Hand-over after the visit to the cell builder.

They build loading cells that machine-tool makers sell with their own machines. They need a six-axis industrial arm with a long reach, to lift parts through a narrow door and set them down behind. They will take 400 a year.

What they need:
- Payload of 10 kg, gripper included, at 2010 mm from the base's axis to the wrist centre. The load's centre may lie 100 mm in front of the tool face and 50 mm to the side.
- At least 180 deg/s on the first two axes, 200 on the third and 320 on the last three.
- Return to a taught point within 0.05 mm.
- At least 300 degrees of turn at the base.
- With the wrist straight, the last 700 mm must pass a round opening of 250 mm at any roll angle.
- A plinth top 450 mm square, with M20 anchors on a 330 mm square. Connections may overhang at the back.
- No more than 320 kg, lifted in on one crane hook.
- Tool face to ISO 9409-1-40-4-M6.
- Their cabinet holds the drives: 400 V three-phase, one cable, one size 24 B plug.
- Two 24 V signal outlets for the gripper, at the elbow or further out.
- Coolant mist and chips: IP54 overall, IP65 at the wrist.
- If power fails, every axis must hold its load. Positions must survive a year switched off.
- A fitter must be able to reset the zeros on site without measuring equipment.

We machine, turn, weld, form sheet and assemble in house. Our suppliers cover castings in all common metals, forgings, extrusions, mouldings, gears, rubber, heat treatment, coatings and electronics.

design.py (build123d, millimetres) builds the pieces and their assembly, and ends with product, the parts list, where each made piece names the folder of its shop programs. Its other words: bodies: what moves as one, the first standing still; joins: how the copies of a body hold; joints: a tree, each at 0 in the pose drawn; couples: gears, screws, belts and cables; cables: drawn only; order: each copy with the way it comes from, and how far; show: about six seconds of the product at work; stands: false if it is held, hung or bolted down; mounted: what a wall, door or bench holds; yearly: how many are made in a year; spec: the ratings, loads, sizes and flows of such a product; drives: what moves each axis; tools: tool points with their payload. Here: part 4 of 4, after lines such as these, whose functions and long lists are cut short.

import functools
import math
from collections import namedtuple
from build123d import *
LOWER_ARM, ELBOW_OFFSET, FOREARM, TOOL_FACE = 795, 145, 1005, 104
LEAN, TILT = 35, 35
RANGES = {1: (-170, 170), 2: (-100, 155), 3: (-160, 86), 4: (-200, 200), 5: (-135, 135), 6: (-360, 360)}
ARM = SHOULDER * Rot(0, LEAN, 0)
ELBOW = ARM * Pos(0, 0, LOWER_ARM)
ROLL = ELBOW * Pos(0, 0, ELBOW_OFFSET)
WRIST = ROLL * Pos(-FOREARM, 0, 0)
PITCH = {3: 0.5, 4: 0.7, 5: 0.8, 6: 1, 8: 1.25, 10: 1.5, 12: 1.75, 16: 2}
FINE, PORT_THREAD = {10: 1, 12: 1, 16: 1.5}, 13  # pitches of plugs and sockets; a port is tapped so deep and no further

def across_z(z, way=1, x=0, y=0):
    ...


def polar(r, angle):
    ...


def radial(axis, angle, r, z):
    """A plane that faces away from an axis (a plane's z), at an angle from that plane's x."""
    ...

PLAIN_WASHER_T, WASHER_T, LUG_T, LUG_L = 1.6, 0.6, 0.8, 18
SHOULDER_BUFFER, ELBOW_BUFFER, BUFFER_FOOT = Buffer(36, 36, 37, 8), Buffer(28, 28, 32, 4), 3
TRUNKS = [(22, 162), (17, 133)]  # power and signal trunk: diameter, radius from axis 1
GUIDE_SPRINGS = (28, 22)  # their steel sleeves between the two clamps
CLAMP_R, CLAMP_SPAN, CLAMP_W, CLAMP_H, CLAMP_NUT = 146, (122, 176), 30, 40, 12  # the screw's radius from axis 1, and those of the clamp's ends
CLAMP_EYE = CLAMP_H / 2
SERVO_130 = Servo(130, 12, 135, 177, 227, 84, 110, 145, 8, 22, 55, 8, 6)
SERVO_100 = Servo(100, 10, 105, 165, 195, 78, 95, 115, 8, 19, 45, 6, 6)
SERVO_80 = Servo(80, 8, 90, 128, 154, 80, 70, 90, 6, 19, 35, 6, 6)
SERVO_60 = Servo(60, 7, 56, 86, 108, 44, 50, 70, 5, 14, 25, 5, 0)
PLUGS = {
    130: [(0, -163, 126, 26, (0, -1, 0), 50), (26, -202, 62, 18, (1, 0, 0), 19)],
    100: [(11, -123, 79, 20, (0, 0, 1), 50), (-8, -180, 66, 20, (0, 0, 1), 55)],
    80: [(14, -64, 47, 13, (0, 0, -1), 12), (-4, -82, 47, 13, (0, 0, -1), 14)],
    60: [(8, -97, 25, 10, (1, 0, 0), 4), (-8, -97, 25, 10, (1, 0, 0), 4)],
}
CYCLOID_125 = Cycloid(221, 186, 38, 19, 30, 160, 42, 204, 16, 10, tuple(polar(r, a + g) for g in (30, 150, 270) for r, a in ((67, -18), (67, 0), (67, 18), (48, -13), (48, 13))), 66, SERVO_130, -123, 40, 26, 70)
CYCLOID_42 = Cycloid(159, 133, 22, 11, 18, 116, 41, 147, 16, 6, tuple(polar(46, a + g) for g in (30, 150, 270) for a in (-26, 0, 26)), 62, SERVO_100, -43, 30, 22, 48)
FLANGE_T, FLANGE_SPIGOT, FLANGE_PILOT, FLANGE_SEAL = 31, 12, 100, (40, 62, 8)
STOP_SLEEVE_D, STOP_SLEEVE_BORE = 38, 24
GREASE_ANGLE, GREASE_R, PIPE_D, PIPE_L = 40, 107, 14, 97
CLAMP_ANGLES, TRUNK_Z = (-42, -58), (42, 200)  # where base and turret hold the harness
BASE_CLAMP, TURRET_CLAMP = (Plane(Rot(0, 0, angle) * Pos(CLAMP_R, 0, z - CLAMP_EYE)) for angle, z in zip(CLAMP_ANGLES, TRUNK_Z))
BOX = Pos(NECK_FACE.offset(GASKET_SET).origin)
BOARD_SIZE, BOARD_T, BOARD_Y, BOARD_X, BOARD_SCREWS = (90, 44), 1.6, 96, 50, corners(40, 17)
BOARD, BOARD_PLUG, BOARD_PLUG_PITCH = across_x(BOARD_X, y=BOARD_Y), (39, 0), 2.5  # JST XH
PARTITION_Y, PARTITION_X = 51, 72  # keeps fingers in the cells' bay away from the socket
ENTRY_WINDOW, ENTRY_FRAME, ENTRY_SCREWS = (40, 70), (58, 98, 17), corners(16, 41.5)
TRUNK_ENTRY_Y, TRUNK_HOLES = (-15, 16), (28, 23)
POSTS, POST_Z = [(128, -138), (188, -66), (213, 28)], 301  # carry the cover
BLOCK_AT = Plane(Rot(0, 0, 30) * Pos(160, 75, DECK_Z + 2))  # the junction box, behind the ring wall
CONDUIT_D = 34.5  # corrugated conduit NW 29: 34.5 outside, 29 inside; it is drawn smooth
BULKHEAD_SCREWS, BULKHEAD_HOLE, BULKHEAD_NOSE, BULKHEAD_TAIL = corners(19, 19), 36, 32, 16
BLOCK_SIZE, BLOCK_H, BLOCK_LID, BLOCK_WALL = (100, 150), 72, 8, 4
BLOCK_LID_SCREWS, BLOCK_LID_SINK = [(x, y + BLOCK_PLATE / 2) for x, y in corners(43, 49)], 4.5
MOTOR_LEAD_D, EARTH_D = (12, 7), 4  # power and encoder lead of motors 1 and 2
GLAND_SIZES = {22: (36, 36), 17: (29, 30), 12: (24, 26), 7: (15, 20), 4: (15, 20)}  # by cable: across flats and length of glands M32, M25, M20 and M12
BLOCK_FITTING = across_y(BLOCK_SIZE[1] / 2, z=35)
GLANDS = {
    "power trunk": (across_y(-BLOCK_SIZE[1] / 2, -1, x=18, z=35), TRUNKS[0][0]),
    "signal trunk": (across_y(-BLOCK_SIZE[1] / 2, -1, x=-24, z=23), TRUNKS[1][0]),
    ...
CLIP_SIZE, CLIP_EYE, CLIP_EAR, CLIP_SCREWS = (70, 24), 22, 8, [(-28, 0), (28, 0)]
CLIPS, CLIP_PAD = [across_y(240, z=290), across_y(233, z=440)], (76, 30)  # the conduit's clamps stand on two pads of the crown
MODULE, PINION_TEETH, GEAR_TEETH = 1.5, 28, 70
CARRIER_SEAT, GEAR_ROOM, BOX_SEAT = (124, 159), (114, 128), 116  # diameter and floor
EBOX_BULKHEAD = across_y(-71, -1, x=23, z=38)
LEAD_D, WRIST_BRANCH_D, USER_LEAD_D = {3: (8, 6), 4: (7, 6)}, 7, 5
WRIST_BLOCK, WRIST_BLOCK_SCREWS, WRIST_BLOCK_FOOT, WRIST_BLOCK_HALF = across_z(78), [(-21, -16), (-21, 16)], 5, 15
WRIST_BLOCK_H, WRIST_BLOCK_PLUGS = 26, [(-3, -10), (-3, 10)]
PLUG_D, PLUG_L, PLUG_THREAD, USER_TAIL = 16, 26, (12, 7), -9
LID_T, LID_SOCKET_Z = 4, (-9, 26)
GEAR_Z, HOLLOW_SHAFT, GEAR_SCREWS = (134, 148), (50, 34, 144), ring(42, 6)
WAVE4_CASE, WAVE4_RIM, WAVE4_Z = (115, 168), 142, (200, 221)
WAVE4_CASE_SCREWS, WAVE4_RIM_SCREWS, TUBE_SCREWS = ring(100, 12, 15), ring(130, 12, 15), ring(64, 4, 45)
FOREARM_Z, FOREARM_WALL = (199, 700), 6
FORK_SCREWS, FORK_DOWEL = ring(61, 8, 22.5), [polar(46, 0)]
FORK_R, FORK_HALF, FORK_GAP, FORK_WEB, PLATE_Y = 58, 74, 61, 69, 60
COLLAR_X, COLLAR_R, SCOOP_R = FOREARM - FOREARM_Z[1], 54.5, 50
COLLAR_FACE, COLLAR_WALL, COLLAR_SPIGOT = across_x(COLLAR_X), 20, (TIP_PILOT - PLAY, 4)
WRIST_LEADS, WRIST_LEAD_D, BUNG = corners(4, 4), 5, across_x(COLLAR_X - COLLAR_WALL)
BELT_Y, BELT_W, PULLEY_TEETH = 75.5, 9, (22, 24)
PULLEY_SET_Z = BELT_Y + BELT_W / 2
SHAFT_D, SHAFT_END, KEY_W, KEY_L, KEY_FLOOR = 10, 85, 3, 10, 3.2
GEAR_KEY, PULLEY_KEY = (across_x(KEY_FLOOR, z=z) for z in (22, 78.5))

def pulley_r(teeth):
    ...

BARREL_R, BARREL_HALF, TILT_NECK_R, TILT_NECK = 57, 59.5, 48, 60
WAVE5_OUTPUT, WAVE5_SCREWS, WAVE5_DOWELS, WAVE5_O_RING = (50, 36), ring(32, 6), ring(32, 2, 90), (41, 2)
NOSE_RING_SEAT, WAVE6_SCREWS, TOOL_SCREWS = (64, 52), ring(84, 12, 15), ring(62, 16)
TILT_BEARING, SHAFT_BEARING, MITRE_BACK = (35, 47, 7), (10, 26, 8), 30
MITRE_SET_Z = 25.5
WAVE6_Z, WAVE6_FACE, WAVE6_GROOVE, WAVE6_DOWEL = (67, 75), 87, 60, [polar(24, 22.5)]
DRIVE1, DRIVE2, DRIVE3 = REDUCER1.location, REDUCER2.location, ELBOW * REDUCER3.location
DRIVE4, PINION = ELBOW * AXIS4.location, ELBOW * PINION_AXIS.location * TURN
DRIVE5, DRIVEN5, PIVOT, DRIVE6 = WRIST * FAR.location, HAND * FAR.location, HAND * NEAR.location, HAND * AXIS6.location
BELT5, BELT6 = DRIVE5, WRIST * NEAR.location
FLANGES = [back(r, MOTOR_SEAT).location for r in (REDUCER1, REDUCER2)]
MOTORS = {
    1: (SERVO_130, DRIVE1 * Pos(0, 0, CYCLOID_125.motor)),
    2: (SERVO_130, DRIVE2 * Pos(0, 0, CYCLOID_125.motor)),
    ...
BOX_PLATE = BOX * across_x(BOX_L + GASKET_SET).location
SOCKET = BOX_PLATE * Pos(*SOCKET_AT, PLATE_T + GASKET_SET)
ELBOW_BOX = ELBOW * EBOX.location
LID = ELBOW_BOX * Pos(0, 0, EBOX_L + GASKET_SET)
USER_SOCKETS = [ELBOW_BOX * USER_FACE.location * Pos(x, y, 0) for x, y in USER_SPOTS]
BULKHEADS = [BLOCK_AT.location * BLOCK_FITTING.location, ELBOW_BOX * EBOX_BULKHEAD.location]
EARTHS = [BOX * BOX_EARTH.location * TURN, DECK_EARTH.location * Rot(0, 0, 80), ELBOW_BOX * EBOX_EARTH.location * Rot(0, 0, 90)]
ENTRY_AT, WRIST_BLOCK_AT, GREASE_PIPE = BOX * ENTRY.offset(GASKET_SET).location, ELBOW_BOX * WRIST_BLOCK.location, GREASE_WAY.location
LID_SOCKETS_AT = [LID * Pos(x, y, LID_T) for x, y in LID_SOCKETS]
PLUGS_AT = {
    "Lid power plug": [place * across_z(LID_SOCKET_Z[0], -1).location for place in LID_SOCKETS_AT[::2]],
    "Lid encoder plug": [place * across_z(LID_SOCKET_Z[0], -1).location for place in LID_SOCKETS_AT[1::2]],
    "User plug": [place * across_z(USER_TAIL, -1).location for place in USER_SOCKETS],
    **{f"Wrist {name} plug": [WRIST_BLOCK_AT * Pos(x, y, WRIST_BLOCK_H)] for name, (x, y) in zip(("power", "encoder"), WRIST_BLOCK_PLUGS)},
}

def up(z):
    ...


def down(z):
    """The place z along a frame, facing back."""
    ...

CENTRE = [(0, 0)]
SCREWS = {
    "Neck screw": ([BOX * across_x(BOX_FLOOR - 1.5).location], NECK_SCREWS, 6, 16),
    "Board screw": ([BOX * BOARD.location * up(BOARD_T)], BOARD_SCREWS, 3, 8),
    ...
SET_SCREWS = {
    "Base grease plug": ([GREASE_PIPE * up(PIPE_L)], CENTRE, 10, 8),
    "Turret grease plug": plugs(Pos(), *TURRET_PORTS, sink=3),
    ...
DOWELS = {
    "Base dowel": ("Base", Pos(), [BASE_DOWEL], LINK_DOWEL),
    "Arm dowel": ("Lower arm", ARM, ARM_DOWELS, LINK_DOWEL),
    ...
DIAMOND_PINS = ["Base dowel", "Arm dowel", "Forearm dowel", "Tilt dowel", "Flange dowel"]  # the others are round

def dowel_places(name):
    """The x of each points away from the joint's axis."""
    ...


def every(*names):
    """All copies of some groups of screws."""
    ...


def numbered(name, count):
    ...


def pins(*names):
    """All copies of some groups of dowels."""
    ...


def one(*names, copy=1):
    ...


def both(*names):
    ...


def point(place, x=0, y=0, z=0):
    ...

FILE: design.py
def way(place, x=0, y=0, z=1):
    return [round(v, 6) for v in (place * Pos(x, y, z)).position - place.position]


def tapped(plane, spots, m, depth):
    return [{"male": False, "d": m, "pitch": PITCH[m], "from": point(plane.location, x, y), "to": point(plane.location, x, y, -depth)} for x, y in spots]


def fine_thread(d, start, end, male=True):
    return {"male": male, "d": d, "pitch": FINE[d], "from": [0, 0, start], "to": [0, 0, end]}


def inner_thread(mouth):
    """Of a socket that takes an inner plug along -z."""
    d, deep = PLUG_THREAD
    return {"male": False, "d": d, "pitch": FINE[d], "from": point(mouth), "to": point(mouth, z=-deep)}


def made(folder, material, finish):
    return {"folder": folder, "material": material, "finish": finish}


def bought(name, finish, grams, threads=None, material="steel"):
    return {"bought": name, "finish": finish, "material": material, "grams": grams, **({"threads": threads} if threads else {})}


def servo(title, s, name, grams):
    shares = {"stator": 0.56, "rotor": 0.22, "brake": 0.17, "encoder": 0.05}
    threads = {"rotor": tapped(across_z(s.reach), CENTRE, 6, 18)} if s.tip_thread else {}
    return {f"{title} {part}": bought(name, "steel" if part == "rotor" else CHARCOAL, round(grams * share), threads.get(part)) for part, share in shares.items()}


def reducer(title, name, grams, **threads):
    return {f"{title} {part}": bought(name, "steel" if part == "input" else "blackened steel", g, threads.get(part)) for part, g in zip(("case", "output", "input"), grams)}


def pulley(teeth, bore, kind="plain"):
    return bought(f"{kind} toothed pulley HTD 5M-09, {teeth} teeth, keyed bore {bore}", "aluminium", 28, tapped(radial(Plane.XY, 180, pulley_r(teeth), PULLEY_SET_Z), CENTRE, 4, pulley_r(teeth) - bore / 2), "aluminium")


def motor(title, copy=1):
    """The parts of a servo motor that stand still."""
    return one(f"{title} stator", f"{title} brake", f"{title} encoder", copy=copy)


def hinge(name, on, moves, place, sense=1, **more):
    return {"name": name, "type": "hinge", "on": on, "moves": moves, "at": point(place), "axis": way(place, z=sense), **more}


def step(copies, place, sense=1, travel=60):
    """Copies that come in along a frame's z."""
    return {"put": copies if isinstance(copies, list) else [copies], "from": way(place, z=sense), "travel": travel}


def screw_in(name, further=12):
    """One step for each face of a group of screws."""
    faces, spots, _, length = SCREWS.get(name) or SET_SCREWS[name]
    return [step(every(name)[k * len(spots) : (k + 1) * len(spots)], face, travel=length + further) for k, face in enumerate(faces)]


def pin_in(name):
    return [step(copy, place, travel=30) for copy, place in zip(pins(name), dowel_places(name))]


def first(*copies):
    return {"put": list(copies)}


YELLOW, CHARCOAL = "#f2b01e paint", "#38383a paint"
POSE = {1: 0, 2: -LEAN, 3: 0, 4: 0, 5: TILT, 6: 0}
TRAVEL = {k: [v - POSE[k] for v in RANGES[k]] for k in RANGES}

# Cap screws are class 12.9. All screws go in with threadlocker, which also seals the wrist's through threads and the input gears' screws.
# Machined joints without an O-ring or gasket (elbow box, motor adapter, motor 4, cable tube, fork) get liquid gasket.
# Neither of these is listed, nor the semi-fluid grease in reducers and gear rooms
PIECES = {
    "Base": made("base", "ductile iron", YELLOW),
    "Stop pin": made("stop_pin", "alloy steel 42CrMo4", "blackened steel"),
    "Harness guard": made("harness_guard", "PP", "black plastic"),
    "Neck gasket": made("neck_gasket", "rubber NBR", "black rubber"),
    "Connector box": made("connector_box", "aluminium A356", YELLOW),
    "Box gasket": made("box_gasket", "rubber NBR", "black rubber"),
    "Connector plate": made("connector_plate", "mild steel S235", YELLOW),
    "Battery cover": made("battery_cover", "steel DC01", YELLOW),
    "Battery gasket": made("battery_gasket", "rubber NBR", "black rubber"),
    "Battery board": made("battery_board", "FR4", "green plastic"),
    "Turret": made("turret", "ductile iron", YELLOW),
    "Turret cover": made("turret_cover", "aluminium A356", YELLOW),
    "Motor flange": made("motor_flange", "aluminium 6061-T6", YELLOW),
    "Lower arm": made("lower_arm", "ductile iron", YELLOW),
    "Elbow housing": made("elbow_housing", "ductile iron", YELLOW),
    "Elbow box": made("elbow_box", "aluminium A356", YELLOW),
    "Lid gasket": made("lid_gasket", "rubber NBR", "black rubber"),
    "Elbow lid": made("elbow_lid", "mild steel S235", YELLOW),
    "Motor adapter": made("motor_adapter", "aluminium 6061-T6", YELLOW),
    "Pinion": made("pinion", "alloy steel 42CrMo4", "steel"),
    "Gear": made("gear", "alloy steel 42CrMo4", "steel"),
    "Reducer carrier": made("reducer_carrier", "steel C45", YELLOW),
    "Cable tube": made("cable_tube", "steel C45", "blackened steel"),
    "Forearm": made("forearm", "aluminium A356", YELLOW),
    "Wrist fork": made("wrist_fork", "aluminium A356", YELLOW),
    "Wrist gasket": made("wrist_gasket", "rubber NBR", "black rubber"),
    "Wrist cover": made("wrist_cover", "aluminium A356", YELLOW),
    "Motor plate": made("motor_plate", "mild steel S235", "zinc steel"),
    "Tilt housing": made("tilt_housing", "aluminium A356", YELLOW),
    "Trunnion": made("trunnion", "steel C45", "blackened steel"),
    "Bearing cap": made("bearing_cap", "aluminium 6061-T6", "aluminium"),
    "Mitre shaft": made("mitre_shaft", "steel C45", "blackened steel"),
    "Nose ring": made("nose_ring", "aluminium 6061-T6", YELLOW),
    "Seal cap": made("seal_cap", "steel C45", "blackened steel"),
    "Tool flange": made("tool_flange", "steel C45", "blackened steel"),
    **servo("Main motor", SERVO_130, "AC servo motor 3 kW 400 V, frame 130, with shaft seal, 24 V brake of 20 Nm, absolute encoder and thermal protector", 11500),
    **servo("Elbow motor", SERVO_100, "AC servo motor 1.5 kW 400 V, frame 100, with shaft seal, 24 V brake of 8 Nm, absolute encoder and thermal protector", 6000),
    **servo("Roll motor", SERVO_80, "AC servo motor 750 W 400 V, frame 80, with shaft seal, 24 V brake of 3.2 Nm, absolute encoder and thermal protector", 3200),
    **servo("Wrist motor", SERVO_60, "AC servo motor 200 W 400 V, frame 60, with shaft seal, 24 V brake of 1.3 Nm, absolute encoder and thermal protector", 1400),
    **reducer("Main reducer", "cycloidal reducer size 125, 145.6:1", (5200, 8700, 600), output=tapped(across_z(CYCLOID_125.face), CYCLOID_125.pattern, 10, 24)),
    **reducer("Elbow reducer", "cycloidal reducer size 42, 126:1", (1400, 4700, 180), output=tapped(across_z(CYCLOID_42.face), CYCLOID_42.pattern, 10, 24)),
    **reducer("Roll reducer", "hollow strain wave reducer size 32, 30:1, with crossed roller bearing for 580 Nm", (1300, 1200, 600), case=tapped(across_z(WAVE4_CASE[1], -1), WAVE4_CASE_SCREWS, 5, 11),
              output=tapped(across_z(WAVE4_Z[1]), TUBE_SCREWS, 3, 7), input=tapped(across_z(HOLLOW_SHAFT[2], -1), GEAR_SCREWS, 3, 9)),
    **reducer("Tilt reducer", "strain wave reducer size 20, 80:1", (540, 300, 140), output=tapped(across_z(WAVE5_OUTPUT[1], -1), WAVE5_SCREWS, 6, 13)),
    **reducer("Flange reducer", "strain wave reducer size 20, 101:1", (460, 250, 190), output=tapped(across_z(WAVE6_FACE), TOOL_SCREWS, 3, 8)),
    "Motor pulley": pulley(PULLEY_TEETH[0], SERVO_60.shaft, "flanged"),
    "Tilt pulley": pulley(PULLEY_TEETH[1], SHAFT_D),
    "Mitre pulley": pulley(PULLEY_TEETH[0], SHAFT_D),
    "Tilt belt": bought("toothed belt HTD 495-5M-09", "black rubber", 18, material="rubber CR"),
    "Flange belt": bought("toothed belt HTD 365-5M-09", "black rubber", 13, material="rubber CR"),
    "Mitre gear": bought("hardened mitre gear module 1.5, 20 teeth, keyed bore 10", "blackened steel", 40, tapped(radial(Plane.XY, 180, 10, MITRE_SET_Z), CENTRE, 4, 5)),
    "Pivot bearing outer ring": bought("sealed ball bearing 6807-2RS, 35 x 47 x 7", "steel", 17),
    "Pivot bearing inner ring": bought("sealed ball bearing 6807-2RS, 35 x 47 x 7", "steel", 12),
    **{f"Shaft bearing {side} ring": bought("sealed ball bearing 6000-2RS, 10 x 26 x 8", "steel", grams) for side, grams in (("outer", 11), ("inner", 8))},
    **{f"Pinion bearing {side} ring": bought("sealed ball bearing 6906-2RS, 30 x 47 x 9", "steel", grams) for side, grams in (("outer", 27), ("inner", 21))},
    "Shaft key": bought(f"parallel key DIN 6885 A {KEY_W} x {KEY_W} x {KEY_L}", "steel", 0.7),
    "Shaft seal": bought("radial lip seal DIN 3760 A 12 x 22 x 7 FKM", "black rubber", 3, material="rubber FKM"),
    "Main input seal": bought("radial lip seal DIN 3760 A 40 x 62 x 8 FKM", "black rubber", 24, material="rubber FKM"),
    "Elbow input seal": bought("radial lip seal DIN 3760 A 30 x 47 x 7 FKM", "black rubber", 13, material="rubber FKM"),
    "Flange seal": bought("radial lip seal G 70 x 78 x 5 NBR", "black rubber", 9, material="rubber NBR"),
    "Tube seal": bought("radial lip seal DIN 3760 A 32 x 42 x 7 NBR", "black rubber", 8, material="rubber NBR"),
    **{f"{name} O-ring": {"bought": f"ORING {bore}x3", "material": "rubber NBR"} for name, bore in
       (("Main case", 181), ("Main output", CYCLOID_125.o_ring), ("Motor flange", FLANGE_PILOT - 5), ("Elbow case", 128), ("Elbow output", CYCLOID_42.o_ring), ("Carrier", 119),
        ("Roll case", WAVE4_CASE[0] - 5), ("Fork", 67), ("Trunnion", 43), ("Nose ring", 59), ("Flange case", 45))},
    "Tilt output O-ring": {"bought": "ORING {}x{}".format(*WAVE5_O_RING), "material": "rubber NBR"},
    **{name: bought(f"polyurethane stop buffer {b.thick} x {b.wide} x {b.high}, 95 Shore A, with steel insert", "#f2b01e plastic", grams) for name, b, grams in (("Buffer", SHOULDER_BUFFER, 60), ("Elbow buffer", ELBOW_BUFFER, 32))},
    "Base buffer": bought(f"polyurethane sleeve {STOP_SLEEVE_D} x {STOP_SLEEVE_BORE}, 90 Shore A", "#f2b01e plastic", 45, material="TPU"),
    "Grease pipe": bought("grease line extension M10 x 1, male to female", "zinc steel", 100, [fine_thread(10, 2, -8), fine_thread(10, PIPE_L, PIPE_L - 10, False)]),
    "Tube bush": bought("flanged plain bush 21 x 25 x 15", "black plastic", 4, material="acetal (POM)"),
    "Core plug": bought("core plug DIN 443, 52", YELLOW, 40),
    "Base trunk clamp": bought("twin cable clamp, inserts 22 and 17, with cover plate", "black plastic", 80, material="PA6"),
    "Turret trunk clamp": bought("twin cable clamp, inserts 22 and 17, with tapped plate", "black plastic", 100, tapped(across_z(CLAMP_NUT), CENTRE, 6, CLAMP_NUT), "PA6"),
    "Base socket": bought("heavy-duty connector size 24 B, 500 V 40 A and 16 A power modules, signal modules, keyed, with locking lever", YELLOW, 520, material="aluminium"),
    "Socket gasket": bought("flange gasket for a size 24 B bulkhead housing", "black rubber", 3, material="rubber NBR"),
    "Plug block": bought("junction box IP67 150 x 100 x 80 with gland plate, cable glands, size 24 B frame and keyed plugs, 500 V 40 A and 16 A power modules, signal modules", "black plastic", 760,
                         tapped(across_z(BLOCK_H), BLOCK_LID_SCREWS, 4, 12) + tapped(BLOCK_FITTING, BULKHEAD_SCREWS, 4, 2 * BLOCK_WALL), "PA6"),
    "Plug block lid": bought("lid with foamed-in seal for a junction box 150 x 100", "black plastic", 110, material="PA6"),
    "Wrist plug block": bought("keyed socket block with strain relief for two 500 V 6 A motor leads and two encoder leads", "black plastic", 45,
                               [inner_thread(Pos(x, y, WRIST_BLOCK_H)) for x, y in WRIST_BLOCK_PLUGS], "PA6"),
    "Bulkhead plug": bought("flanged conduit fitting NW 29 IP66 with split strain relief for nine leads", "black plastic", 70, material="PA6"),
    "User socket": bought("8-pin round feed-through socket 24 V 2 A with dust cap, M16 x 1.5", "black plastic", 25, [fine_thread(16, 0, USER_TAIL), inner_thread(down(USER_TAIL))], "brass"),
    **{f"Lid {name} socket": bought(f"keyed feed-through socket M16 x 1.5 with outer plug, IP67, {rating}", "black plastic", 40, [fine_thread(16, 0, LID_SOCKET_Z[0]), inner_thread(down(LID_SOCKET_Z[0]))], "brass")
       for name, rating in (("power", "6-pin 630 V 14 A"), ("encoder", "8-pin 30 V 2 A"))},
    **{name: bought(f"keyed cable plug with M12 x 1 locking ring, {rating}", "black plastic", 12, [fine_thread(PLUG_THREAD[0], 0, 1 - PLUG_THREAD[1])], "PA6")
       for name, rating in zip(PLUGS_AT, ("6-pin 630 V 14 A", "8-pin 30 V 2 A", "8-pin 30 V 2 A", "12-pin 500 V 2 A", "17-pin 30 V 1.5 A"))},
    **{name: bought(f"{half} of a closed two-screw conduit clamp NW 29 with locking rib", "black plastic", grams, material="PA6") for name, half, grams in (("Conduit clip", "base", 25), ("Clip cap", "cap", 15))},
    "Earth lug": bought("earth ring terminal DIN 46234 5-6", "steel", 1.5, material="copper"),
    "Earth lock washer": bought("serrated lock washer DIN 6798 A 5.3", "zinc steel", 0.2),
    "Entry frame": bought("split cable entry frame size 10 B, IP65", "black plastic", 70, material="PA6"),
    "Entry gasket": bought("flange gasket for a size 10 B entry frame", "black rubber", 3, material="rubber NBR"),
    **{f"{name} trunk grommet": bought(f"split cable grommet {d} x {hole} x {ENTRY_FRAME[2]}", "black rubber", 6, material="rubber NBR") for name, (d, _), hole in zip(("Power", "Signal"), TRUNKS, TRUNK_HOLES)},
    "Wrist grommet": bought("split cable grommet 40, for 4 leads of 5", "black rubber", 24, material="rubber NBR"),
    "Turret cover screw": {"bought": "ISO10642 M6x20", "finish": "zinc steel"},
    **{name: {"bought": f"ISO4762 M{m}x{length}", "finish": "zinc steel" if "cover" in name else "blackened steel"} for name, (_, _, m, length) in SCREWS.items()},
    **{name: bought("taper screw plug DIN 906 M10 x 1", "brass", 4, [fine_thread(m, 0, -length)], "brass") if name.endswith("plug") else {"bought": f"ISO4026 M{m}x{length}", "finish": "blackened steel"}
       for name, (_, _, m, length) in SET_SCREWS.items()},
    **{name: bought(f"hardened diamond locating pin {d} x {length}, press shank s6", "steel", round(0.005 * d**2 * length, 1))
       if name in DIAMOND_PINS else {"bought": f"ISO2338 {d}x{length}"} for name, (_, _, _, (d, length)) in DOWELS.items()},
    **{f"{name} washer": {"bought": "ISO7089 M6", "finish": "blackened steel"} for name in ("Fork", "Tilt")},
}

COVER_SCREW_COPIES, FORK_WASHERS, TILT_WASHERS = numbered("Turret cover screw", len(POSTS)), numbered("Fork washer", len(FORK_SCREWS)), numbered("Tilt washer", len(WAVE5_SCREWS))
BODIES = {
    "base": ["Base-1"],
    "turret": [*one("Turret", "Turret cover", "Plug block", "Plug block lid", "Bulkhead plug", "Turret trunk clamp", "Turret clamp screw"), *both("Buffer"), *one("Earth lug", "Earth lock washer", "Earth stud screw", copy=2), *motor("Main motor"), *motor("Main motor", 2),
               *both("Main reducer case", "Main case O-ring", "Motor flange", "Motor flange O-ring", "Main input seal"),
               *every("Reducer 1 screw", "Reducer 2 screw", "Motor 1 screw", "Motor 2 screw", "Turret buffer screw", "Plug block screw", "Block lid screw", "Turret bulkhead screw",
                      "Turret grease plug", "Turret filler plug"), *COVER_SCREW_COPIES],
    "lower arm": [*one("Lower arm", "Elbow reducer output", "Elbow output O-ring"), "Main reducer output-2", "Main output O-ring-2", *both("Core plug", "Conduit clip", "Clip cap"), *pins("Arm dowel"),
                  *every("Shoulder screw", "Elbow screw", "Clip screw", "Arm grease plug")],
    "elbow": [*one("Elbow housing", "Elbow reducer case", "Elbow case O-ring", "Elbow input seal", "Elbow box", "Elbow lid", "Lid gasket", "Motor adapter", "Reducer carrier", "Carrier O-ring", "Roll reducer case", "Tube seal"),
              *one("Roll case O-ring", "Pinion bearing outer ring", "Wrist plug block", "Nose dowel"), "Bulkhead plug-2", *one("Earth lug", "Earth lock washer", "Earth stud screw", copy=3),
              *both("Elbow buffer", "Lid power socket", "Lid encoder socket", "User socket", "Lid power plug", "Lid encoder plug", "User plug"), *one("Wrist power plug", "Wrist encoder plug"),
              *motor("Elbow motor"), *motor("Roll motor"),
              *every("Reducer 3 screw", "Motor 3 screw", "Elbow buffer screw", "Elbow box screw", "Elbow bulkhead screw", "Lid screw", "Adapter screw", "Motor 4 screw", "Nose screw",
                     "Reducer 4 screw", "Wrist block screw", "Elbow grease plug", "Elbow filler plug")],
    "forearm": [*one("Forearm", "Roll reducer output", "Cable tube", "Wrist fork", "Wrist grommet", "Tilt reducer case", "Bearing cap", "Pivot bearing outer ring", "Tilt belt", "Flange belt"),
                *both("Wrist gasket", "Wrist cover", "Motor plate", "Fork O-ring", "Tube bush"), *motor("Wrist motor"), *motor("Wrist motor", 2), *pins("Forearm dowel"), *FORK_WASHERS,
                *every("Forearm screw", "Tube screw", "Fork screw", "Reducer 5 screw", "Bearing cap screw", "Motor 5 screw", "Motor 6 screw", "Plate 5 screw", "Plate 6 screw", "Far cover screw", "Near cover screw")],
    "hand": [*one("Tilt housing", "Tilt reducer output", "Trunnion", "Trunnion O-ring", "Pivot bearing inner ring", "Nose ring", "Nose ring O-ring", "Flange reducer case", "Seal cap", "Flange seal"),
             *one("Tilt output O-ring", "Flange case O-ring", "Shaft seal"), *both("Shaft bearing outer ring"), *pins("Tilt dowel", "Cap dowel"), *TILT_WASHERS,
             *every("Tilt screw", "Trunnion screw", "Reducer 6 screw", "Wrist grease plug")],
    "flange": [*one("Tool flange", "Flange reducer output", "Flange dowel"), *every("Flange screw")],
    "rotor 1": one("Main motor rotor", "Main reducer input", "Input 1 screw"),
    "rotor 2": [*one("Main motor rotor", "Main reducer input", copy=2), "Input 2 screw-1"],
    "rotor 3": one("Elbow motor rotor", "Elbow reducer input", "Input 3 screw"),
    "rotor 4": one("Roll motor rotor", "Pinion", "Pinion set screw", "Pinion bearing inner ring"),
    "input 4": [*one("Roll reducer input", "Gear"), *every("Gear screw")],
    "rotor 5": one("Wrist motor rotor", "Motor pulley", "Motor 5 set screw"),
    "input 5": one("Tilt reducer input", "Tilt pulley", "Input 5 set screw"),
    "rotor 6": [*one("Wrist motor rotor", "Motor pulley", copy=2), "Motor 6 set screw-1"],
    "mitre shaft": [*one("Mitre shaft", "Mitre pulley", "Mitre gear", "Shaft pulley set screw", "Shaft mitre set screw"), *both("Shaft bearing inner ring", "Shaft key")],
    "input 6": ["Flange reducer input-1", "Mitre gear-2", "Input 6 set screw-1"],
}

# Ranges are the controller's. Axes 1 and 2 meet their buffers 1.5 degrees further on, axis 3 at -161.5 and 86.2.
# Folded right down, the wrist lies close to the turret's hub. While the forearm is rolled, the controller ends axis 3 at 83, where the covers clear the hub by 20.
# Past 80 it creeps at 25 deg/s: that is 2.5 J, which the buffer takes before the fork reaches the hub at 87.3.
JOINTS = [
    hinge("axis 1", "base", "turret", DRIVE1, -1, range=TRAVEL[1]),
    hinge("axis 2", "turret", "lower arm", DRIVE2, -1, range=TRAVEL[2]),
    hinge("axis 3", "lower arm", "elbow", DRIVE3, -1, range=TRAVEL[3]),
    hinge("axis 4", "elbow", "forearm", DRIVE4 * up(WAVE4_Z[0]), range=TRAVEL[4]),
    hinge("axis 5", "forearm", "hand", DRIVE5, -1, range=TRAVEL[5]),
    hinge("axis 6", "hand", "flange", DRIVE6 * up(WAVE6_Z[1]), range=TRAVEL[6]),
    *[hinge(f"motor {k}", on, f"rotor {k}", MOTORS[k][1]) for k, on in zip(MOTORS, ("turret", "turret", "elbow", "elbow", "forearm", "forearm"))],
    hinge("wave generator 4", "elbow", "input 4", DRIVE4 * up(WAVE4_CASE[1])),
    hinge("wave generator 5", "forearm", "input 5", DRIVE5 * up(FORK_WEB)),
    hinge("mitre shaft", "hand", "mitre shaft", PIVOT * up(MITRE_BACK)),
    hinge("wave generator 6", "hand", "input 6", DRIVE6 * up(TILT_NECK)),
]

COUPLES = [
    {"follows": "motor 1", "drive": "axis 1", "ratio": 145.6, "between": ["Main reducer input-1", "Main reducer output-1"], "unit": True},
    {"follows": "motor 2", "drive": "axis 2", "ratio": -145.6, "between": ["Main reducer input-2", "Main reducer output-2"], "unit": True},
    {"follows": "motor 3", "drive": "axis 3", "ratio": 126, "between": ["Elbow reducer input-1", "Elbow reducer output-1"], "unit": True},
    {"follows": "wave generator 4", "drive": "axis 4", "ratio": -30, "between": ["Roll reducer input-1", "Roll reducer output-1"], "unit": True},
    {"follows": "motor 4", "drive": "wave generator 4", "ratio": -GEAR_TEETH / PINION_TEETH, "between": ["Pinion-1", "Gear-1"]},
    {"follows": "wave generator 5", "drive": "axis 5", "ratio": 80, "between": ["Tilt reducer input-1", "Tilt reducer output-1"], "unit": True},
    {"follows": "motor 5", "drive": "wave generator 5", "between": ["Motor pulley-1", "Tilt pulley-1"], "belt": "Tilt belt-1"},
    {"follows": "wave generator 6", "drive": "axis 6", "ratio": 101, "between": ["Flange reducer input-1", "Flange reducer output-1"], "unit": True},
    {"follows": "mitre shaft", "drive": "wave generator 6", "ratio": -1, "between": ["Mitre gear-1", "Mitre gear-2"]},
    # This belt runs round the pivot of axis 5, so motor 6 also turns one degree for each degree of that axis
    {"follows": "motor 6", "drive": "mitre shaft", "between": ["Motor pulley-2", "Mitre pulley-1"], "belt": "Flange belt-1"},
]

# No rating is over the reducer's own, or over the motor's torque (9.5, 4.8, 2.4 and 0.64 Nm; three times that at the peak)
# through its gearing, of which a cycloidal reducer passes 80% and a wrist train 70%.
# The bearing of reducer 4 carries 580 Nm in service. The controller works out its moment from axes 1, 2 and 3 together, and scales every move to stay under it.
# Stretched with the rated load, that moment is hypot(192 + 35.3 a2 + 19.7 a3, 39.2 a1) Nm for accelerations in rad/s2: singly, a1 is held to 13, a2 to 10 and a3 to 19.
DRIVES = [
    {"joint": f"axis {k}", "by": one(f"{title} stator", f"{title} rotor", copy=copy), "rated": rated, "peak": peak, "speed": speed, "brake": True, **({"with": "axis 5"} if k == 6 else {})}
    for k, title, copy, rated, peak, speed in ((1, "Main motor", 1, 1100, 3000, 206), (2, "Main motor", 2, 1100, 3000, 206), (3, "Elbow motor", 1, 410, 1020, 238),
                                               (4, "Roll motor", 1, 54, 100, 480), (5, "Wrist motor", 1, 38, 96, 412), (6, "Wrist motor", 2, 45, 107, 356))
]

JOINS = [
    ["Core plug-1", "Lower arm-1", "press"],
    ["Core plug-2", "Lower arm-1", "press"],
    ["Main input seal-1", "Motor flange-1", "press"],
    ["Main input seal-2", "Motor flange-2", "press"],
    ["Elbow input seal-1", "Elbow housing-1", "press"],
    ["Tube seal-1", "Elbow housing-1", "press"],
    ["Flange seal-1", "Seal cap-1", "press"],
    ["Shaft seal-1", "Trunnion-1", "press"],
    ["Wrist grommet-1", "Wrist fork-1", "press"],
    ["Base buffer-1", "Stop pin-1", "press"],
    ["Pinion bearing inner ring-1", "Pinion-1", "press"],
    *[[bush, "Cable tube-1", "press"] for bush in both("Tube bush")],
    *[[pin, f"{host}-1", "press"] for name, (host, *_) in DOWELS.items() for pin in pins(name)],
    ["Seal cap-1", "Flange reducer case-1", "glue"],  # retaining compound of a grade that comes apart with a puller
]


def built(name, *steps):
    return {"group": name, "steps": list(steps)}


def cycloid_steps(axis, title, copy, place):
    """A reducer gets its O-rings and is bolted into its housing."""
    name = f"reducer {axis}"
    return [built(name, first(*one(f"{title} reducer case", f"{title} reducer output", copy=copy)), step(f"{title} case O-ring-{copy}", place, -1), step(f"{title} output O-ring-{copy}", place)),
            step(f"@{name}", place, travel=110), *screw_in(f"Reducer {axis} screw")]


def motor_steps(axis, title, copy, *fitting):
    """A motor gets what sits on its shaft and is put in place, ready for its screws."""
    name = f"motor {axis}"
    return [built(name, first(*motor(title, copy), f"{title} rotor-{copy}"), *fitting), step(f"@{name}", MOTORS[axis][1], -1, 300)]


def main_motor_steps(k):
    flange, place = FLANGES[k - 1], MOTORS[k][1]
    return [built(f"flange {k}", first(f"Motor flange-{k}"), step(f"Main input seal-{k}", flange), step(f"Motor flange O-ring-{k}", flange, -1)), step(f"@flange {k}", flange, travel=400),
            *motor_steps(k, "Main motor", k, step(f"Main reducer input-{k}", place), *screw_in(f"Input {k} screw")), *screw_in(f"Motor {k} screw")]


def wrist_motor_steps(axis, copy, side, belt):
    name = f"motor {axis}"
    return [built(name, first(*motor("Wrist motor", copy), f"Wrist motor rotor-{copy}"), step(f"Motor plate-{copy}", side), *screw_in(f"Motor {axis} screw"), step(f"Motor pulley-{copy}", side),
                  *screw_in(f"Motor {axis} set screw")), step(f"@{name}", side, travel=150), *screw_in(f"Plate {axis} screw"), {"put": [belt], "in_place": "wound"}]


def earth_steps(copy):
    return [step(f"{name}-{copy}", EARTHS[copy - 1], travel=180) for name in ("Earth lock washer", "Earth lug", "Earth stud screw")]


def fork_screw_steps():
    """Each screw gets its washer, and goes down the forearm on the driver."""
    face, steps = SCREWS["Fork screw"][0][0], []
    for screw, washer in zip(every("Fork screw"), FORK_WASHERS):
        steps += [built(screw.lower(), first(screw), step(washer, face, -1, 40)), step(f"@{screw.lower()}", face, travel=FOREARM_Z[1] - FOREARM_Z[0] + 20)]
    return steps


WRIST_ORDER = built(
    "wrist",
    first("Wrist fork-1"), {"put": ["Wrist grommet-1"], "path": [way(WRIST, -100, 0, 0), way(WRIST, 0, 150, 0)]},
    built("tilt housing", first("Tilt housing-1"), *pin_in("Tilt dowel"), *screw_in("Wrist grease plug")), step("@tilt housing", DRIVE4, travel=140),
    built("reducer 5", first(*one("Tilt reducer case", "Tilt reducer output", "Tilt reducer input")), step(one("Fork O-ring", "Tilt output O-ring"), DRIVE5, -1)), step("@reducer 5", DRIVE5), *screw_in("Reducer 5 screw"),
    step(TILT_WASHERS, PIVOT, travel=110), *screw_in("Tilt screw"),
    built("trunnion", first("Trunnion-1"), step("Trunnion O-ring-1", PIVOT, -1), step("Shaft seal-1", PIVOT), step(one("Shaft bearing outer ring", "Shaft bearing inner ring"), PIVOT, -1),
          step("Mitre shaft-1", PIVOT, travel=80), step(one("Shaft bearing outer ring", "Shaft bearing inner ring", copy=2), PIVOT), step(both("Shaft key"), PIVOT * GEAR_KEY.location),
          step("Mitre gear-1", PIVOT, -1), *screw_in("Shaft mitre set screw")),
    step("@trunnion", PIVOT, travel=90), *screw_in("Trunnion screw"),
    built("cap", first("Bearing cap-1"), step("Fork O-ring-2", PIVOT, -1), step(one("Pivot bearing outer ring", "Pivot bearing inner ring"), PIVOT, -1)), step("@cap", PIVOT), *screw_in("Bearing cap screw"),
    *pin_in("Cap dowel"), built("nose", first("Nose ring-1"), step("Nose ring O-ring-1", DRIVE6, -1)), step("@nose", DRIVE6),
    built("reducer 6", first(*one("Flange reducer case", "Flange reducer output", "Flange reducer input")), step("Flange case O-ring-1", DRIVE6, -1), step("Mitre gear-2", DRIVE6, -1), *screw_in("Input 6 set screw")),
    step("@reducer 6", DRIVE6, travel=90), *screw_in("Reducer 6 screw"), step("Seal cap-1", DRIVE6), step("Flange seal-1", DRIVE6),
    built("tool flange", first("Tool flange-1"), *pin_in("Flange dowel")), step("@tool flange", DRIVE6), *screw_in("Flange screw"),
    step("Tilt pulley-1", BELT5), *screw_in("Input 5 set screw"), step("Mitre pulley-1", BELT6), *screw_in("Shaft pulley set screw"),
    *wrist_motor_steps(5, 1, BELT5, "Tilt belt-1"), *wrist_motor_steps(6, 2, BELT6, "Flange belt-1"),
    step("Wrist gasket-1", BELT5), step("Wrist cover-1", BELT5), *screw_in("Far cover screw"),
    step("Wrist gasket-2", BELT6), step("Wrist cover-2", BELT6), *screw_in("Near cover screw"),
)

FOREARM_ORDER = built(
    "forearm",
    first("Forearm-1"), *pin_in("Forearm dowel"), WRIST_ORDER, step("@wrist", DRIVE4), *fork_screw_steps(),
    built("tube", first("Cable tube-1"), step("Tube bush-1", DRIVE4, -1), step("Tube bush-2", DRIVE4)),
    built("reducer 4", first(*one("Roll reducer case", "Roll reducer output", "Roll reducer input")), step("Roll case O-ring-1", DRIVE4, -1), step("@tube", DRIVE4, travel=130), *screw_in("Tube screw")),
    step("@reducer 4", DRIVE4, -1), *screw_in("Forearm screw"),
    built("carrier", first("Reducer carrier-1"), step("Carrier O-ring-1", DRIVE4, -1)), step("@carrier", DRIVE4, -1, 110), *screw_in("Reducer 4 screw"),
    step("Gear-1", DRIVE4, -1), *screw_in("Gear screw"),
)

# The cables are no steps of their own: the trunks are laid before the turret goes on, the wrist's leads are drawn in with the wrist,
# and the finished harness goes in with its two fittings
ORDER = [
    first("Base-1"), *pin_in("Base dowel"), step("Stop pin-1", up(0), travel=130), *screw_in("Stop pin set screw", 60), step("Base buffer-1", up(0), travel=80),
    step("Harness guard-1", up(0), travel=200), step("Grease pipe-1", GREASE_PIPE, travel=110), *screw_in("Base grease plug"), step("Base trunk clamp-1", up(0), travel=200), *screw_in("Base clamp screw"),
    built("turret", first("Turret-1"), *screw_in("Turret grease plug"), *screw_in("Turret filler plug"), step("Turret trunk clamp-1", up(0), -1), *screw_in("Turret clamp screw"),
          *cycloid_steps(1, "Main", 1, DRIVE1), *cycloid_steps(2, "Main", 2, DRIVE2)),
    step("@turret", DRIVE1, -1, 100), *screw_in("Pedestal screw"),
    *main_motor_steps(1), *main_motor_steps(2),
    step(both("Buffer"), DRIVE2), *screw_in("Turret buffer screw", 40),
    step("Plug block-1", up(0)), *screw_in("Plug block screw", BLOCK_H), *earth_steps(2),
    step("Bulkhead plug-1", BULKHEADS[0]), *screw_in("Turret bulkhead screw"), step("Plug block lid-1", up(0), travel=30), *screw_in("Block lid screw"),
    built("lower arm", first("Lower arm-1"), *pin_in("Arm dowel"), step(both("Core plug"), DRIVE2, -1), *screw_in("Arm grease plug")),
    step("@lower arm", DRIVE2), *screw_in("Shoulder screw"),
    built("elbow", first("Elbow housing-1"), *pin_in("Nose dowel"), *screw_in("Elbow grease plug"), *screw_in("Elbow filler plug"), step("Elbow input seal-1", DRIVE3, -1), step("Tube seal-1", DRIVE4, travel=90),
          step(both("Elbow buffer"), DRIVE3), *screw_in("Elbow buffer screw", 30), *cycloid_steps(3, "Elbow", 1, DRIVE3)),
    step("@elbow", DRIVE3, -1), *screw_in("Elbow screw"),
    *motor_steps(3, "Elbow motor", 1, step("Elbow reducer input-1", DRIVE3), *screw_in("Input 3 screw")), *screw_in("Motor 3 screw"),
    FOREARM_ORDER, step("@forearm", DRIVE4, travel=110), *screw_in("Nose screw"),
    step("Motor adapter-1", PINION, -1), *screw_in("Adapter screw"),
    built("pinion", first("Pinion-1"), step(one("Pinion bearing outer ring", "Pinion bearing inner ring"), PINION, -1)),
    *motor_steps(4, "Roll motor", 1, step("@pinion", PINION), *screw_in("Pinion set screw")), *screw_in("Motor 4 screw", SERVO_80.length),
    built("elbow box", first("Elbow box-1"), *earth_steps(3), step(both("User socket"), USER_SOCKETS[0])),
    step("@elbow box", ELBOW_BOX, travel=220), *screw_in("Elbow box screw"), step("Wrist plug block-1", ELBOW_BOX, travel=100), *screw_in("Wrist block screw", 90),
    step("Bulkhead plug-2", BULKHEADS[1]), *screw_in("Elbow bulkhead screw"), *({"put": [copy], "path": [way(ELBOW_BOX, -10, 0, 0), way(ELBOW_BOX, z=130)]} for copy in both("User plug")),
    step(one("Wrist power plug", "Wrist encoder plug"), ELBOW_BOX),
    built("lid", first("Elbow lid-1"), step(both("Lid power socket", "Lid encoder socket"), LID), step(both("Lid power plug", "Lid encoder plug"), LID, -1)),
    step("Lid gasket-1", LID), step("@lid", LID), *screw_in("Lid screw"),
    step(both("Conduit clip"), DRIVE2), step(both("Clip cap"), DRIVE2), *screw_in("Clip screw"),
    step("Turret cover-1", up(0), travel=100), step(COVER_SCREW_COPIES, up(0)),
    built("entry frame", first("Entry frame-1"), step(one("Power trunk grommet", "Signal trunk grommet"), ENTRY_AT)),
    built("connector box", first("Connector box-1"), step("Entry gasket-1", ENTRY_AT), step("@entry frame", ENTRY_AT), *screw_in("Entry frame screw")), step("Neck gasket-1", BOX_PLATE), step("@connector box", BOX_PLATE), *screw_in("Neck screw"),
    step("Battery board-1", BOX_PLATE, travel=90), *screw_in("Board screw"), *earth_steps(1),
    step("Box gasket-1", BOX_PLATE), step("Connector plate-1", BOX_PLATE), *screw_in("Connector plate screw"), step("Socket gasket-1", BOX_PLATE), step("Base socket-1", BOX_PLATE), *screw_in("Socket screw"),
    step("Battery gasket-1", BOX_PLATE), step("Battery cover-1", BOX_PLATE), *screw_in("Battery cover screw"),
]


def along(body, frame, *stations):
    """A cable's stations on one link: x, y, z and the direction there."""
    return [[body, point(frame, *s[:3]), way(frame, *Vector(s[3:]).normalized())] for s in stations]


def cable(d, *runs, finish="black rubber"):
    return {"d": d, "finish": finish, "through": [station for run in runs for station in run]}

def outlet(body, axis, plug):
    """Where a lead leaves a motor's power (0) or encoder (1) plug."""
    s, place = MOTORS[axis]
    y, z, high, _, heading, length = PLUGS[s.frame][plug]
    return along(body, place, (*(Vector(high, y, z) + Vector(heading) * length), *heading))


def in_drum(r, angle, z, sense):
    return (*polar(r, angle), z, *polar(sense, angle + 90), 0)


def in_fold(r, start, turn):
    """A station so many degrees round the half circle that leads from a trunk's lower run to its upper."""
    radius = (TRUNK_Z[1] - TRUNK_Z[0]) / 2
    (under, ahead), (level, rise) = polar(radius, turn), polar(1, turn)
    angle = start - math.degrees(ahead / r)
    return (*polar(r, angle), TRUNK_Z[0] + radius - under, *polar(-level, angle + 90), rise)


def at_clamp(body, clamp, r, sense, side):
    """Where a trunk enters (-1) or leaves (1) a clamp."""
    return along(body, clamp.location, (r - CLAMP_R, side * sense * CLAMP_W / 2, CLAMP_EYE, 0, sense, 0))


def gland(name, sense=1):
    """The end of a cable on the plug block, going in (1) or coming out (-1)."""
    return along("turret", BLOCK_AT.location * GLANDS[name][0].location, (0, 0, GLAND_SIZES[GLANDS[name][1]][1], 0, 0, -sense))


def on_socket(y, z):
    """The end of a cable on the back of the base socket."""
    return along("base", up(0), (SOCKET.position.X - 18, y, z, 1, 0, 0))


def trunk(k, name, socket_y, inward, upward):
    """From the base socket to the base's clamp; in its guide spring as a rolling loop round the pedestal; from the turret's clamp up to the plug block.
    The loop's fold moves half as far as the turret, and each run keeps 10 degrees in hand at the stop pin."""
    (d, r), y, (low, high), fold = TRUNKS[k], TRUNK_ENTRY_Y[k], TRUNK_Z, -159
    bend = [in_fold(r, fold, turn) for turn in range(0, 181, 30)]
    entry = along("base", ENTRY_AT, *((0, y, z, 0, 0, 1) for z in (-2, ENTRY_FRAME[2])))
    start = along("base", up(0), (SOCKET.position.X - 18, socket_y, 52, -1, 0, 0))
    loop = [at_clamp("base", BASE_CLAMP, r, -1, 1), along("base", up(0), in_drum(r, -104, low, -1), *bend[:4]), along("turret", up(0), *bend[4:], in_drum(r, -112, high, 1)), at_clamp("turret", TURRET_CLAMP, r, 1, -1)]
    rise = [at_clamp("turret", TURRET_CLAMP, r, 1, 1), along("turret", up(0), *upward), gland(name)]
    return [cable(d, start, entry, along("base", up(0), *inward), at_clamp("base", BASE_CLAMP, r, -1, -1), *loop, *rise), cable(GUIDE_SPRINGS[k], *loop, finish="steel")]


def battery_wire(side, finish):
    """Plus (1) or minus (-1), from the board's plug over the partition to the base socket."""
    s = side * BOARD_PLUG_PITCH / 2
    return cable(1.6, along("base", BOX * BOARD.location, (BOARD_PLUG[0], BOARD_PLUG[1] + s, BOARD_T, 0, 0, 1)),
                 along("base", BOX, (PARTITION_X + 3, 74, 39 + s, 0, -1, 0), (PARTITION_X + 3, 46, 36 + s, -0.1, -1, -0.1), (48, -20, 8 + s, -0.4, -1, -0.5)), on_socket(-56, 58 + s), finish=finish)


def turret_lead(axis, plug, *stations):
    return cable(MOTOR_LEAD_D[plug], outlet("turret", axis, plug), along("turret", up(0), *stations), gland(f"{('power', 'encoder')[plug]} {axis}"))


def to_plug(name, k=0):
    """Where a lead enters one of the plugs in the elbow box."""
    return along("elbow", PLUGS_AT[name][k], (0, 0, PLUG_L, 0, 0, -1))


def branch(d, end, start, *stations, finish="black rubber"):
    """A lead of the harness in the elbow box, from its place in the fitting's strain relief."""
    at = EBOX_BULKHEAD.origin + Vector(start[0], BULKHEAD_TAIL, start[1])
    return cable(d, along("elbow", ELBOW_BOX, (*at, 0, 1, 0), *stations), end, finish=finish)


def lid_branch(axis, plug, *run):
    return branch(LEAD_D[axis][plug], to_plug(f"Lid {('power', 'encoder')[plug]} plug", axis - 3), *run)


def elbow_lead(axis, plug, *stations):
    """From a motor to its socket in the lid."""
    socket = along("elbow", LID_SOCKETS_AT[2 * (axis - 3) + plug], (0, 0, LID_SOCKET_Z[1], 0, 0, -1))
    return cable(LEAD_D[axis][plug], outlet("elbow", axis, plug), along("elbow", ELBOW, *stations), socket)


def through_clip(k):
    return along("lower arm", ARM * CLIPS[k].location, *((0, side * CLIP_SIZE[1] / 2, CLIP_EYE, 0, -1, 0) for side in (1, -1)))


def wrist_lead(axis, plug, y, z, *stations):
    return cable(WRIST_LEAD_D, outlet("forearm", axis, plug), along("forearm", WRIST, *stations, (COLLAR_X - COLLAR_WALL - 6, y, z, 1, 0, 0), (COLLAR_X, y, z, 1, 0, 0)),
                 along("elbow", ROLL, (WRIST_BLOCK.origin.Z - BOX_SEAT, y, z, 1, 0, 0)))


# Its loops are 700 and 680 long. Over the ranges of axes 2 and 3 they need no bend under R 105: 3 of its diameters, and 13 of its thickest lead
# Rails, all from the cabinet through the base socket. Power and signals share no cable:
#   motors 1 to 6: one fused, current-limiting 400 V servo drive each, peak 26, 26, 14, 7, 2 and 2 A; four cores each of 2.5, 2.5, 1.5, 0.75, 0.5 and 0.5 mm2 in the power trunk;
#     the cabinet's two-channel stop circuit cuts their torque
#   brakes: 24 V, 0.8 A each at most, a pair of 0.3 mm2 with each motor's cores; the stop circuit drops them
#   encoders and winding thermistors: 5 V, 0.15 A each, and a serial pair to their drive; cores of 0.2 mm2 in the signal trunk
#   the encoders' turn counters: 3.6 V, 0.2 mA, from the battery board, in the signal trunk
#   two user sockets: 24 V, 2 A in all, in the signal trunk
#   protective earth: studs in the connector box, on the turret and in the elbow box, and a core in each power lead
# Both trunks plug into the turret's plug block. From it go the leads of motors 1 and 2, and through the conduit a power and an encoder lead each for motor 3, motor 4
# and the wrist, two user leads and the earth wire. In the elbow box each ends in a plug or lug. The four to the lid lie in service loops, so that it lifts 100 to unplug them.
CABLES = [
    *trunk(0, "power trunk", -24, [(175, -29, 51, -1, -0.7, -0.15), (147, -68, 44, -0.3, -1, -0.1)], [(144, -79, 226, 0.4, 1, 0.9), (178, -17, 269, 0.4, 1, 0.3)]),
    *trunk(1, "signal trunk", -2, [(192, 14, 53, -1, -0.15, -0.05), (127, -42, 44, -0.25, -1, -0.05)], [(126, -59, 221, 0.6, 1, 0.65), (142, -24, 244, 0.3, 1, 0.65)]),
    battery_wire(1, "red plastic"),
    battery_wire(-1, "black plastic"),
    cable(EARTH_D, along("base", EARTHS[0], (LUG_L, 0, 3.2, 1, 0, 0)), along("base", up(0), (275, -93, 56, 1, 0.1, -0.5)), on_socket(-88, 50), finish="green plastic"),
    cable(EARTH_D, along("turret", EARTHS[1], (LUG_L, 0, 3.2, 1, 0, 0)), along("turret", up(0), (-4, 219, 253, 1, 0.45, 0.3)), gland("earth"), finish="green plastic"),
    turret_lead(1, 0, (130, 81, 455, 0.25, 0.95, -1), (140, 96, 396, 0.1, 0.05, -1)),
    turret_lead(1, 1, (128, 11, 491, 0.75, 1, -0.45), (150, 53, 457, 0.25, 0.85, -1), (160, 86, 405, 0.15, 0.55, -1)),
    turret_lead(2, 0, (-73, -188, 595, 0.05, 1, 0.5), (-65, -86, 562, 0.1, 1, -0.45), (-59, -16, 531, 0.05, 1, -0.45), (-37, 48, 505, 1, 0.75, -0.25), (21, 79, 473, 1, 0.25, -0.85), (70, 86, 421, 0.85, 0.1, -1)),
    turret_lead(2, 1, (-80, -167, 481, 0.1, 1, 0.05), (-68, -80, 487, 0.15, 1, 0.05), (-56, -1, 489, 0.2, 1, 0), (-18, 70, 484, 1, 0.35, -0.9), (48, 72, 412, 0.85, 0, -1)),
    cable(CONDUIT_D, along("turret", BULKHEADS[0], (0, 0, BULKHEAD_NOSE, 0, 0, 1)), along("turret", up(0), (-17, 298, 300, -1, 0.45, 0.5), (-111, 293, 357, -1, -0.6, 0.7)),
          along("lower arm", up(0), (-205, 229, 553, 0.15, 0.15, 1), (-123, 263, 663, 1, 0.2, 0.45)), through_clip(0), through_clip(1),
          along("elbow", up(0), (299, 268, 1271, -0.3, -0.6, 1), (285, 181, 1332, 0, -1, 0.2)), along("elbow", BULKHEADS[1], (0, 0, BULKHEAD_NOSE, 0, 0, -1)), finish="black plastic"),
    lid_branch(3, 0, (-9, 4.5), (6, -20, 30, 0.05, 1, -0.7), (20, 1, 17, 1, 0.65, -0.25), (45, 9, 22, 1, 0, 0.65), (60, 2, 47, 0.05, -0.45, 1),
               (56, -11, 79, -0.35, -0.05, 1), (38, -9, 108, -0.85, 0.1, 1)),
    lid_branch(3, 1, (-10.5, -4), (9, -26, 24, 0.25, 1, -0.45), (49, 9, 37, 0.65, 0.05, 1), (53, -2, 64, -0.45, -1, 1), (26, -43, 89, -0.45, -0.35, 1)),
    lid_branch(4, 0, (2.5, -10.5), (29, -31, 32, 0, 1, 0.45), (19, -13, 45, -1, 0.55, 0.8), (-7, -20, 68, -0.65, -1, 0.75), (-6, -44, 84, 0.7, -1, 0.55),
               (21, -56, 91, 1, 0.1, 0.05), (45, -41, 97, 0.65, 1, 0.5), (50, -19, 113, 0, 0.9, 1)),
    lid_branch(4, 1, (-2.5, 11), (20, -36, 59, 0, 0.7, 1), (30, -41, 103, 1, -1, 0.8), (49, -56, 103, 1, -0.6, -0.65), (64, -57, 78, 0.25, 0.55, -1),
               (64, -38, 65, -0.25, 1, -0.15), (54, -19, 72, -0.8, 0.75, 1), (41, -22, 106, 0.1, -0.7, 1)),
    branch(WRIST_BRANCH_D, to_plug("Wrist power plug"), (9.5, -5), (23, -28, 47, -0.6, 0.55, 1), (11, -31, 76, -0.1, -0.65, 1), (28, -58, 110, 0.5, -0.2, 1), (20, -52, 157, -1, 0.9, 0.95), (4, -31, 161, -0.55, 1, -0.4)),
    branch(WRIST_BRANCH_D, to_plug("Wrist encoder plug"), (10, 4), (24, -25, 62, -0.45, 0.35, 1), (15, -31, 89, -0.15, -0.85, 1), (13, -48, 144, 0, 0.6, 1), (5, -7, 158, -0.4, 1, -0.45)),
    branch(USER_LEAD_D, to_plug("User plug", 0), (-6, -10), (16, -28, 41, -0.2, 0.9, 1), (15, -8, 62, 0.3, 1, 0.65)),
    branch(USER_LEAD_D, to_plug("User plug", 1), (5, 10.5), (31, -27, 74, 0.05, 0.55, 1), (17, -3, 116, 0.4, 0.95, 1)),
    branch(EARTH_D, along("elbow", EARTHS[2], (LUG_L, 0, 3.2, -1, 0, 0)), (0, 0), (22, -32, 34, -0.15, 1, -0.3), (27, -16, 27, 0.85, 1, -0.65), (44, -12, 17, 1, -0.45, -0.45), finish="green plastic"),
    elbow_lead(3, 0, (-71, -33, 20, 0.95, 1, 0.9), (-44, -32, 56, 0.45, -0.75, 1), (-3, -64, 76, 1, -0.05, 0), (86, -30, 91, 1, 0.45, 0.35), (121, -7, 140, -0.2, 0.45, 1)),
    elbow_lead(3, 1, (-65, -83, 9, 0.05, 0.4, 1), (-56, -80, 59, 1, 0.15, 1), (-10, -78, 64, 1, 0, 0), (80, -14, 82, 1, 0.7, 0.5), (114, 25, 140, 0, 0.3, 1)),
    elbow_lead(4, 0, (80, -86, 98, 1, 0, 0.1), (135, -35, 150, 0, 0.7, 0.7)),
    elbow_lead(4, 1, (84, -64, 99, 1, 0.15, 0.1), (146, -8, 150, 0, 0.75, 0.65)),
    wrist_lead(5, 0, -4, -4),
    wrist_lead(5, 1, -4, 4),
    wrist_lead(6, 0, 4, 4, (137, 37, 45, 1, 0, 0), (212, 16, 36, 1, -0.2, -0.2)),
    wrist_lead(6, 1, 4, -4, (152, 31, 44, 1, -0.2, 0), (212, 8, 36, 1, -0.1, -0.2)),
]

product = {
    "name": "Six-axis long-reach industrial arm, 10 kg at 2010 mm",
    "yearly": 400,
    "pieces": PIECES,
    "bodies": BODIES,
    "joins": JOINS,
    "joints": JOINTS,
    "couples": COUPLES,
    "drives": DRIVES,
    "tools": [{"on": "Tool flange-1", "at": point(DRIVE6, z=TOOL_FACE), "payload_kg": 10}],
    "cables": CABLES,
    "order": ORDER,
    "show": [
        {"move": {"axis 1": -60, "axis 2": 75, "axis 3": 10, "axis 5": 15}, "seconds": 1.3},
        {"move": {"axis 2": 95, "axis 3": -5, "axis 5": -5, "axis 6": 90}, "seconds": 0.7},
        {"move": {"axis 2": 45, "axis 3": -10, "axis 5": 40}, "seconds": 0.8},
        {"move": {"axis 1": 115, "axis 4": 90, "axis 6": -180}, "seconds": 1.4},
        {"move": {"axis 2": 70, "axis 3": -55, "axis 5": -80, "axis 4": -60}, "seconds": 1},
        {"move": {f"axis {k}": 0 for k in RANGES}, "seconds": 1.3},
    ],
    "stands": False,
    "mounted": ["Base-1"],
    "spec": {"grams": 275000, "volts": 400, "ip": 54, "mates": [["Tool flange-1", "PCD 40"], ["Base-1", "holes 330"]]},
}
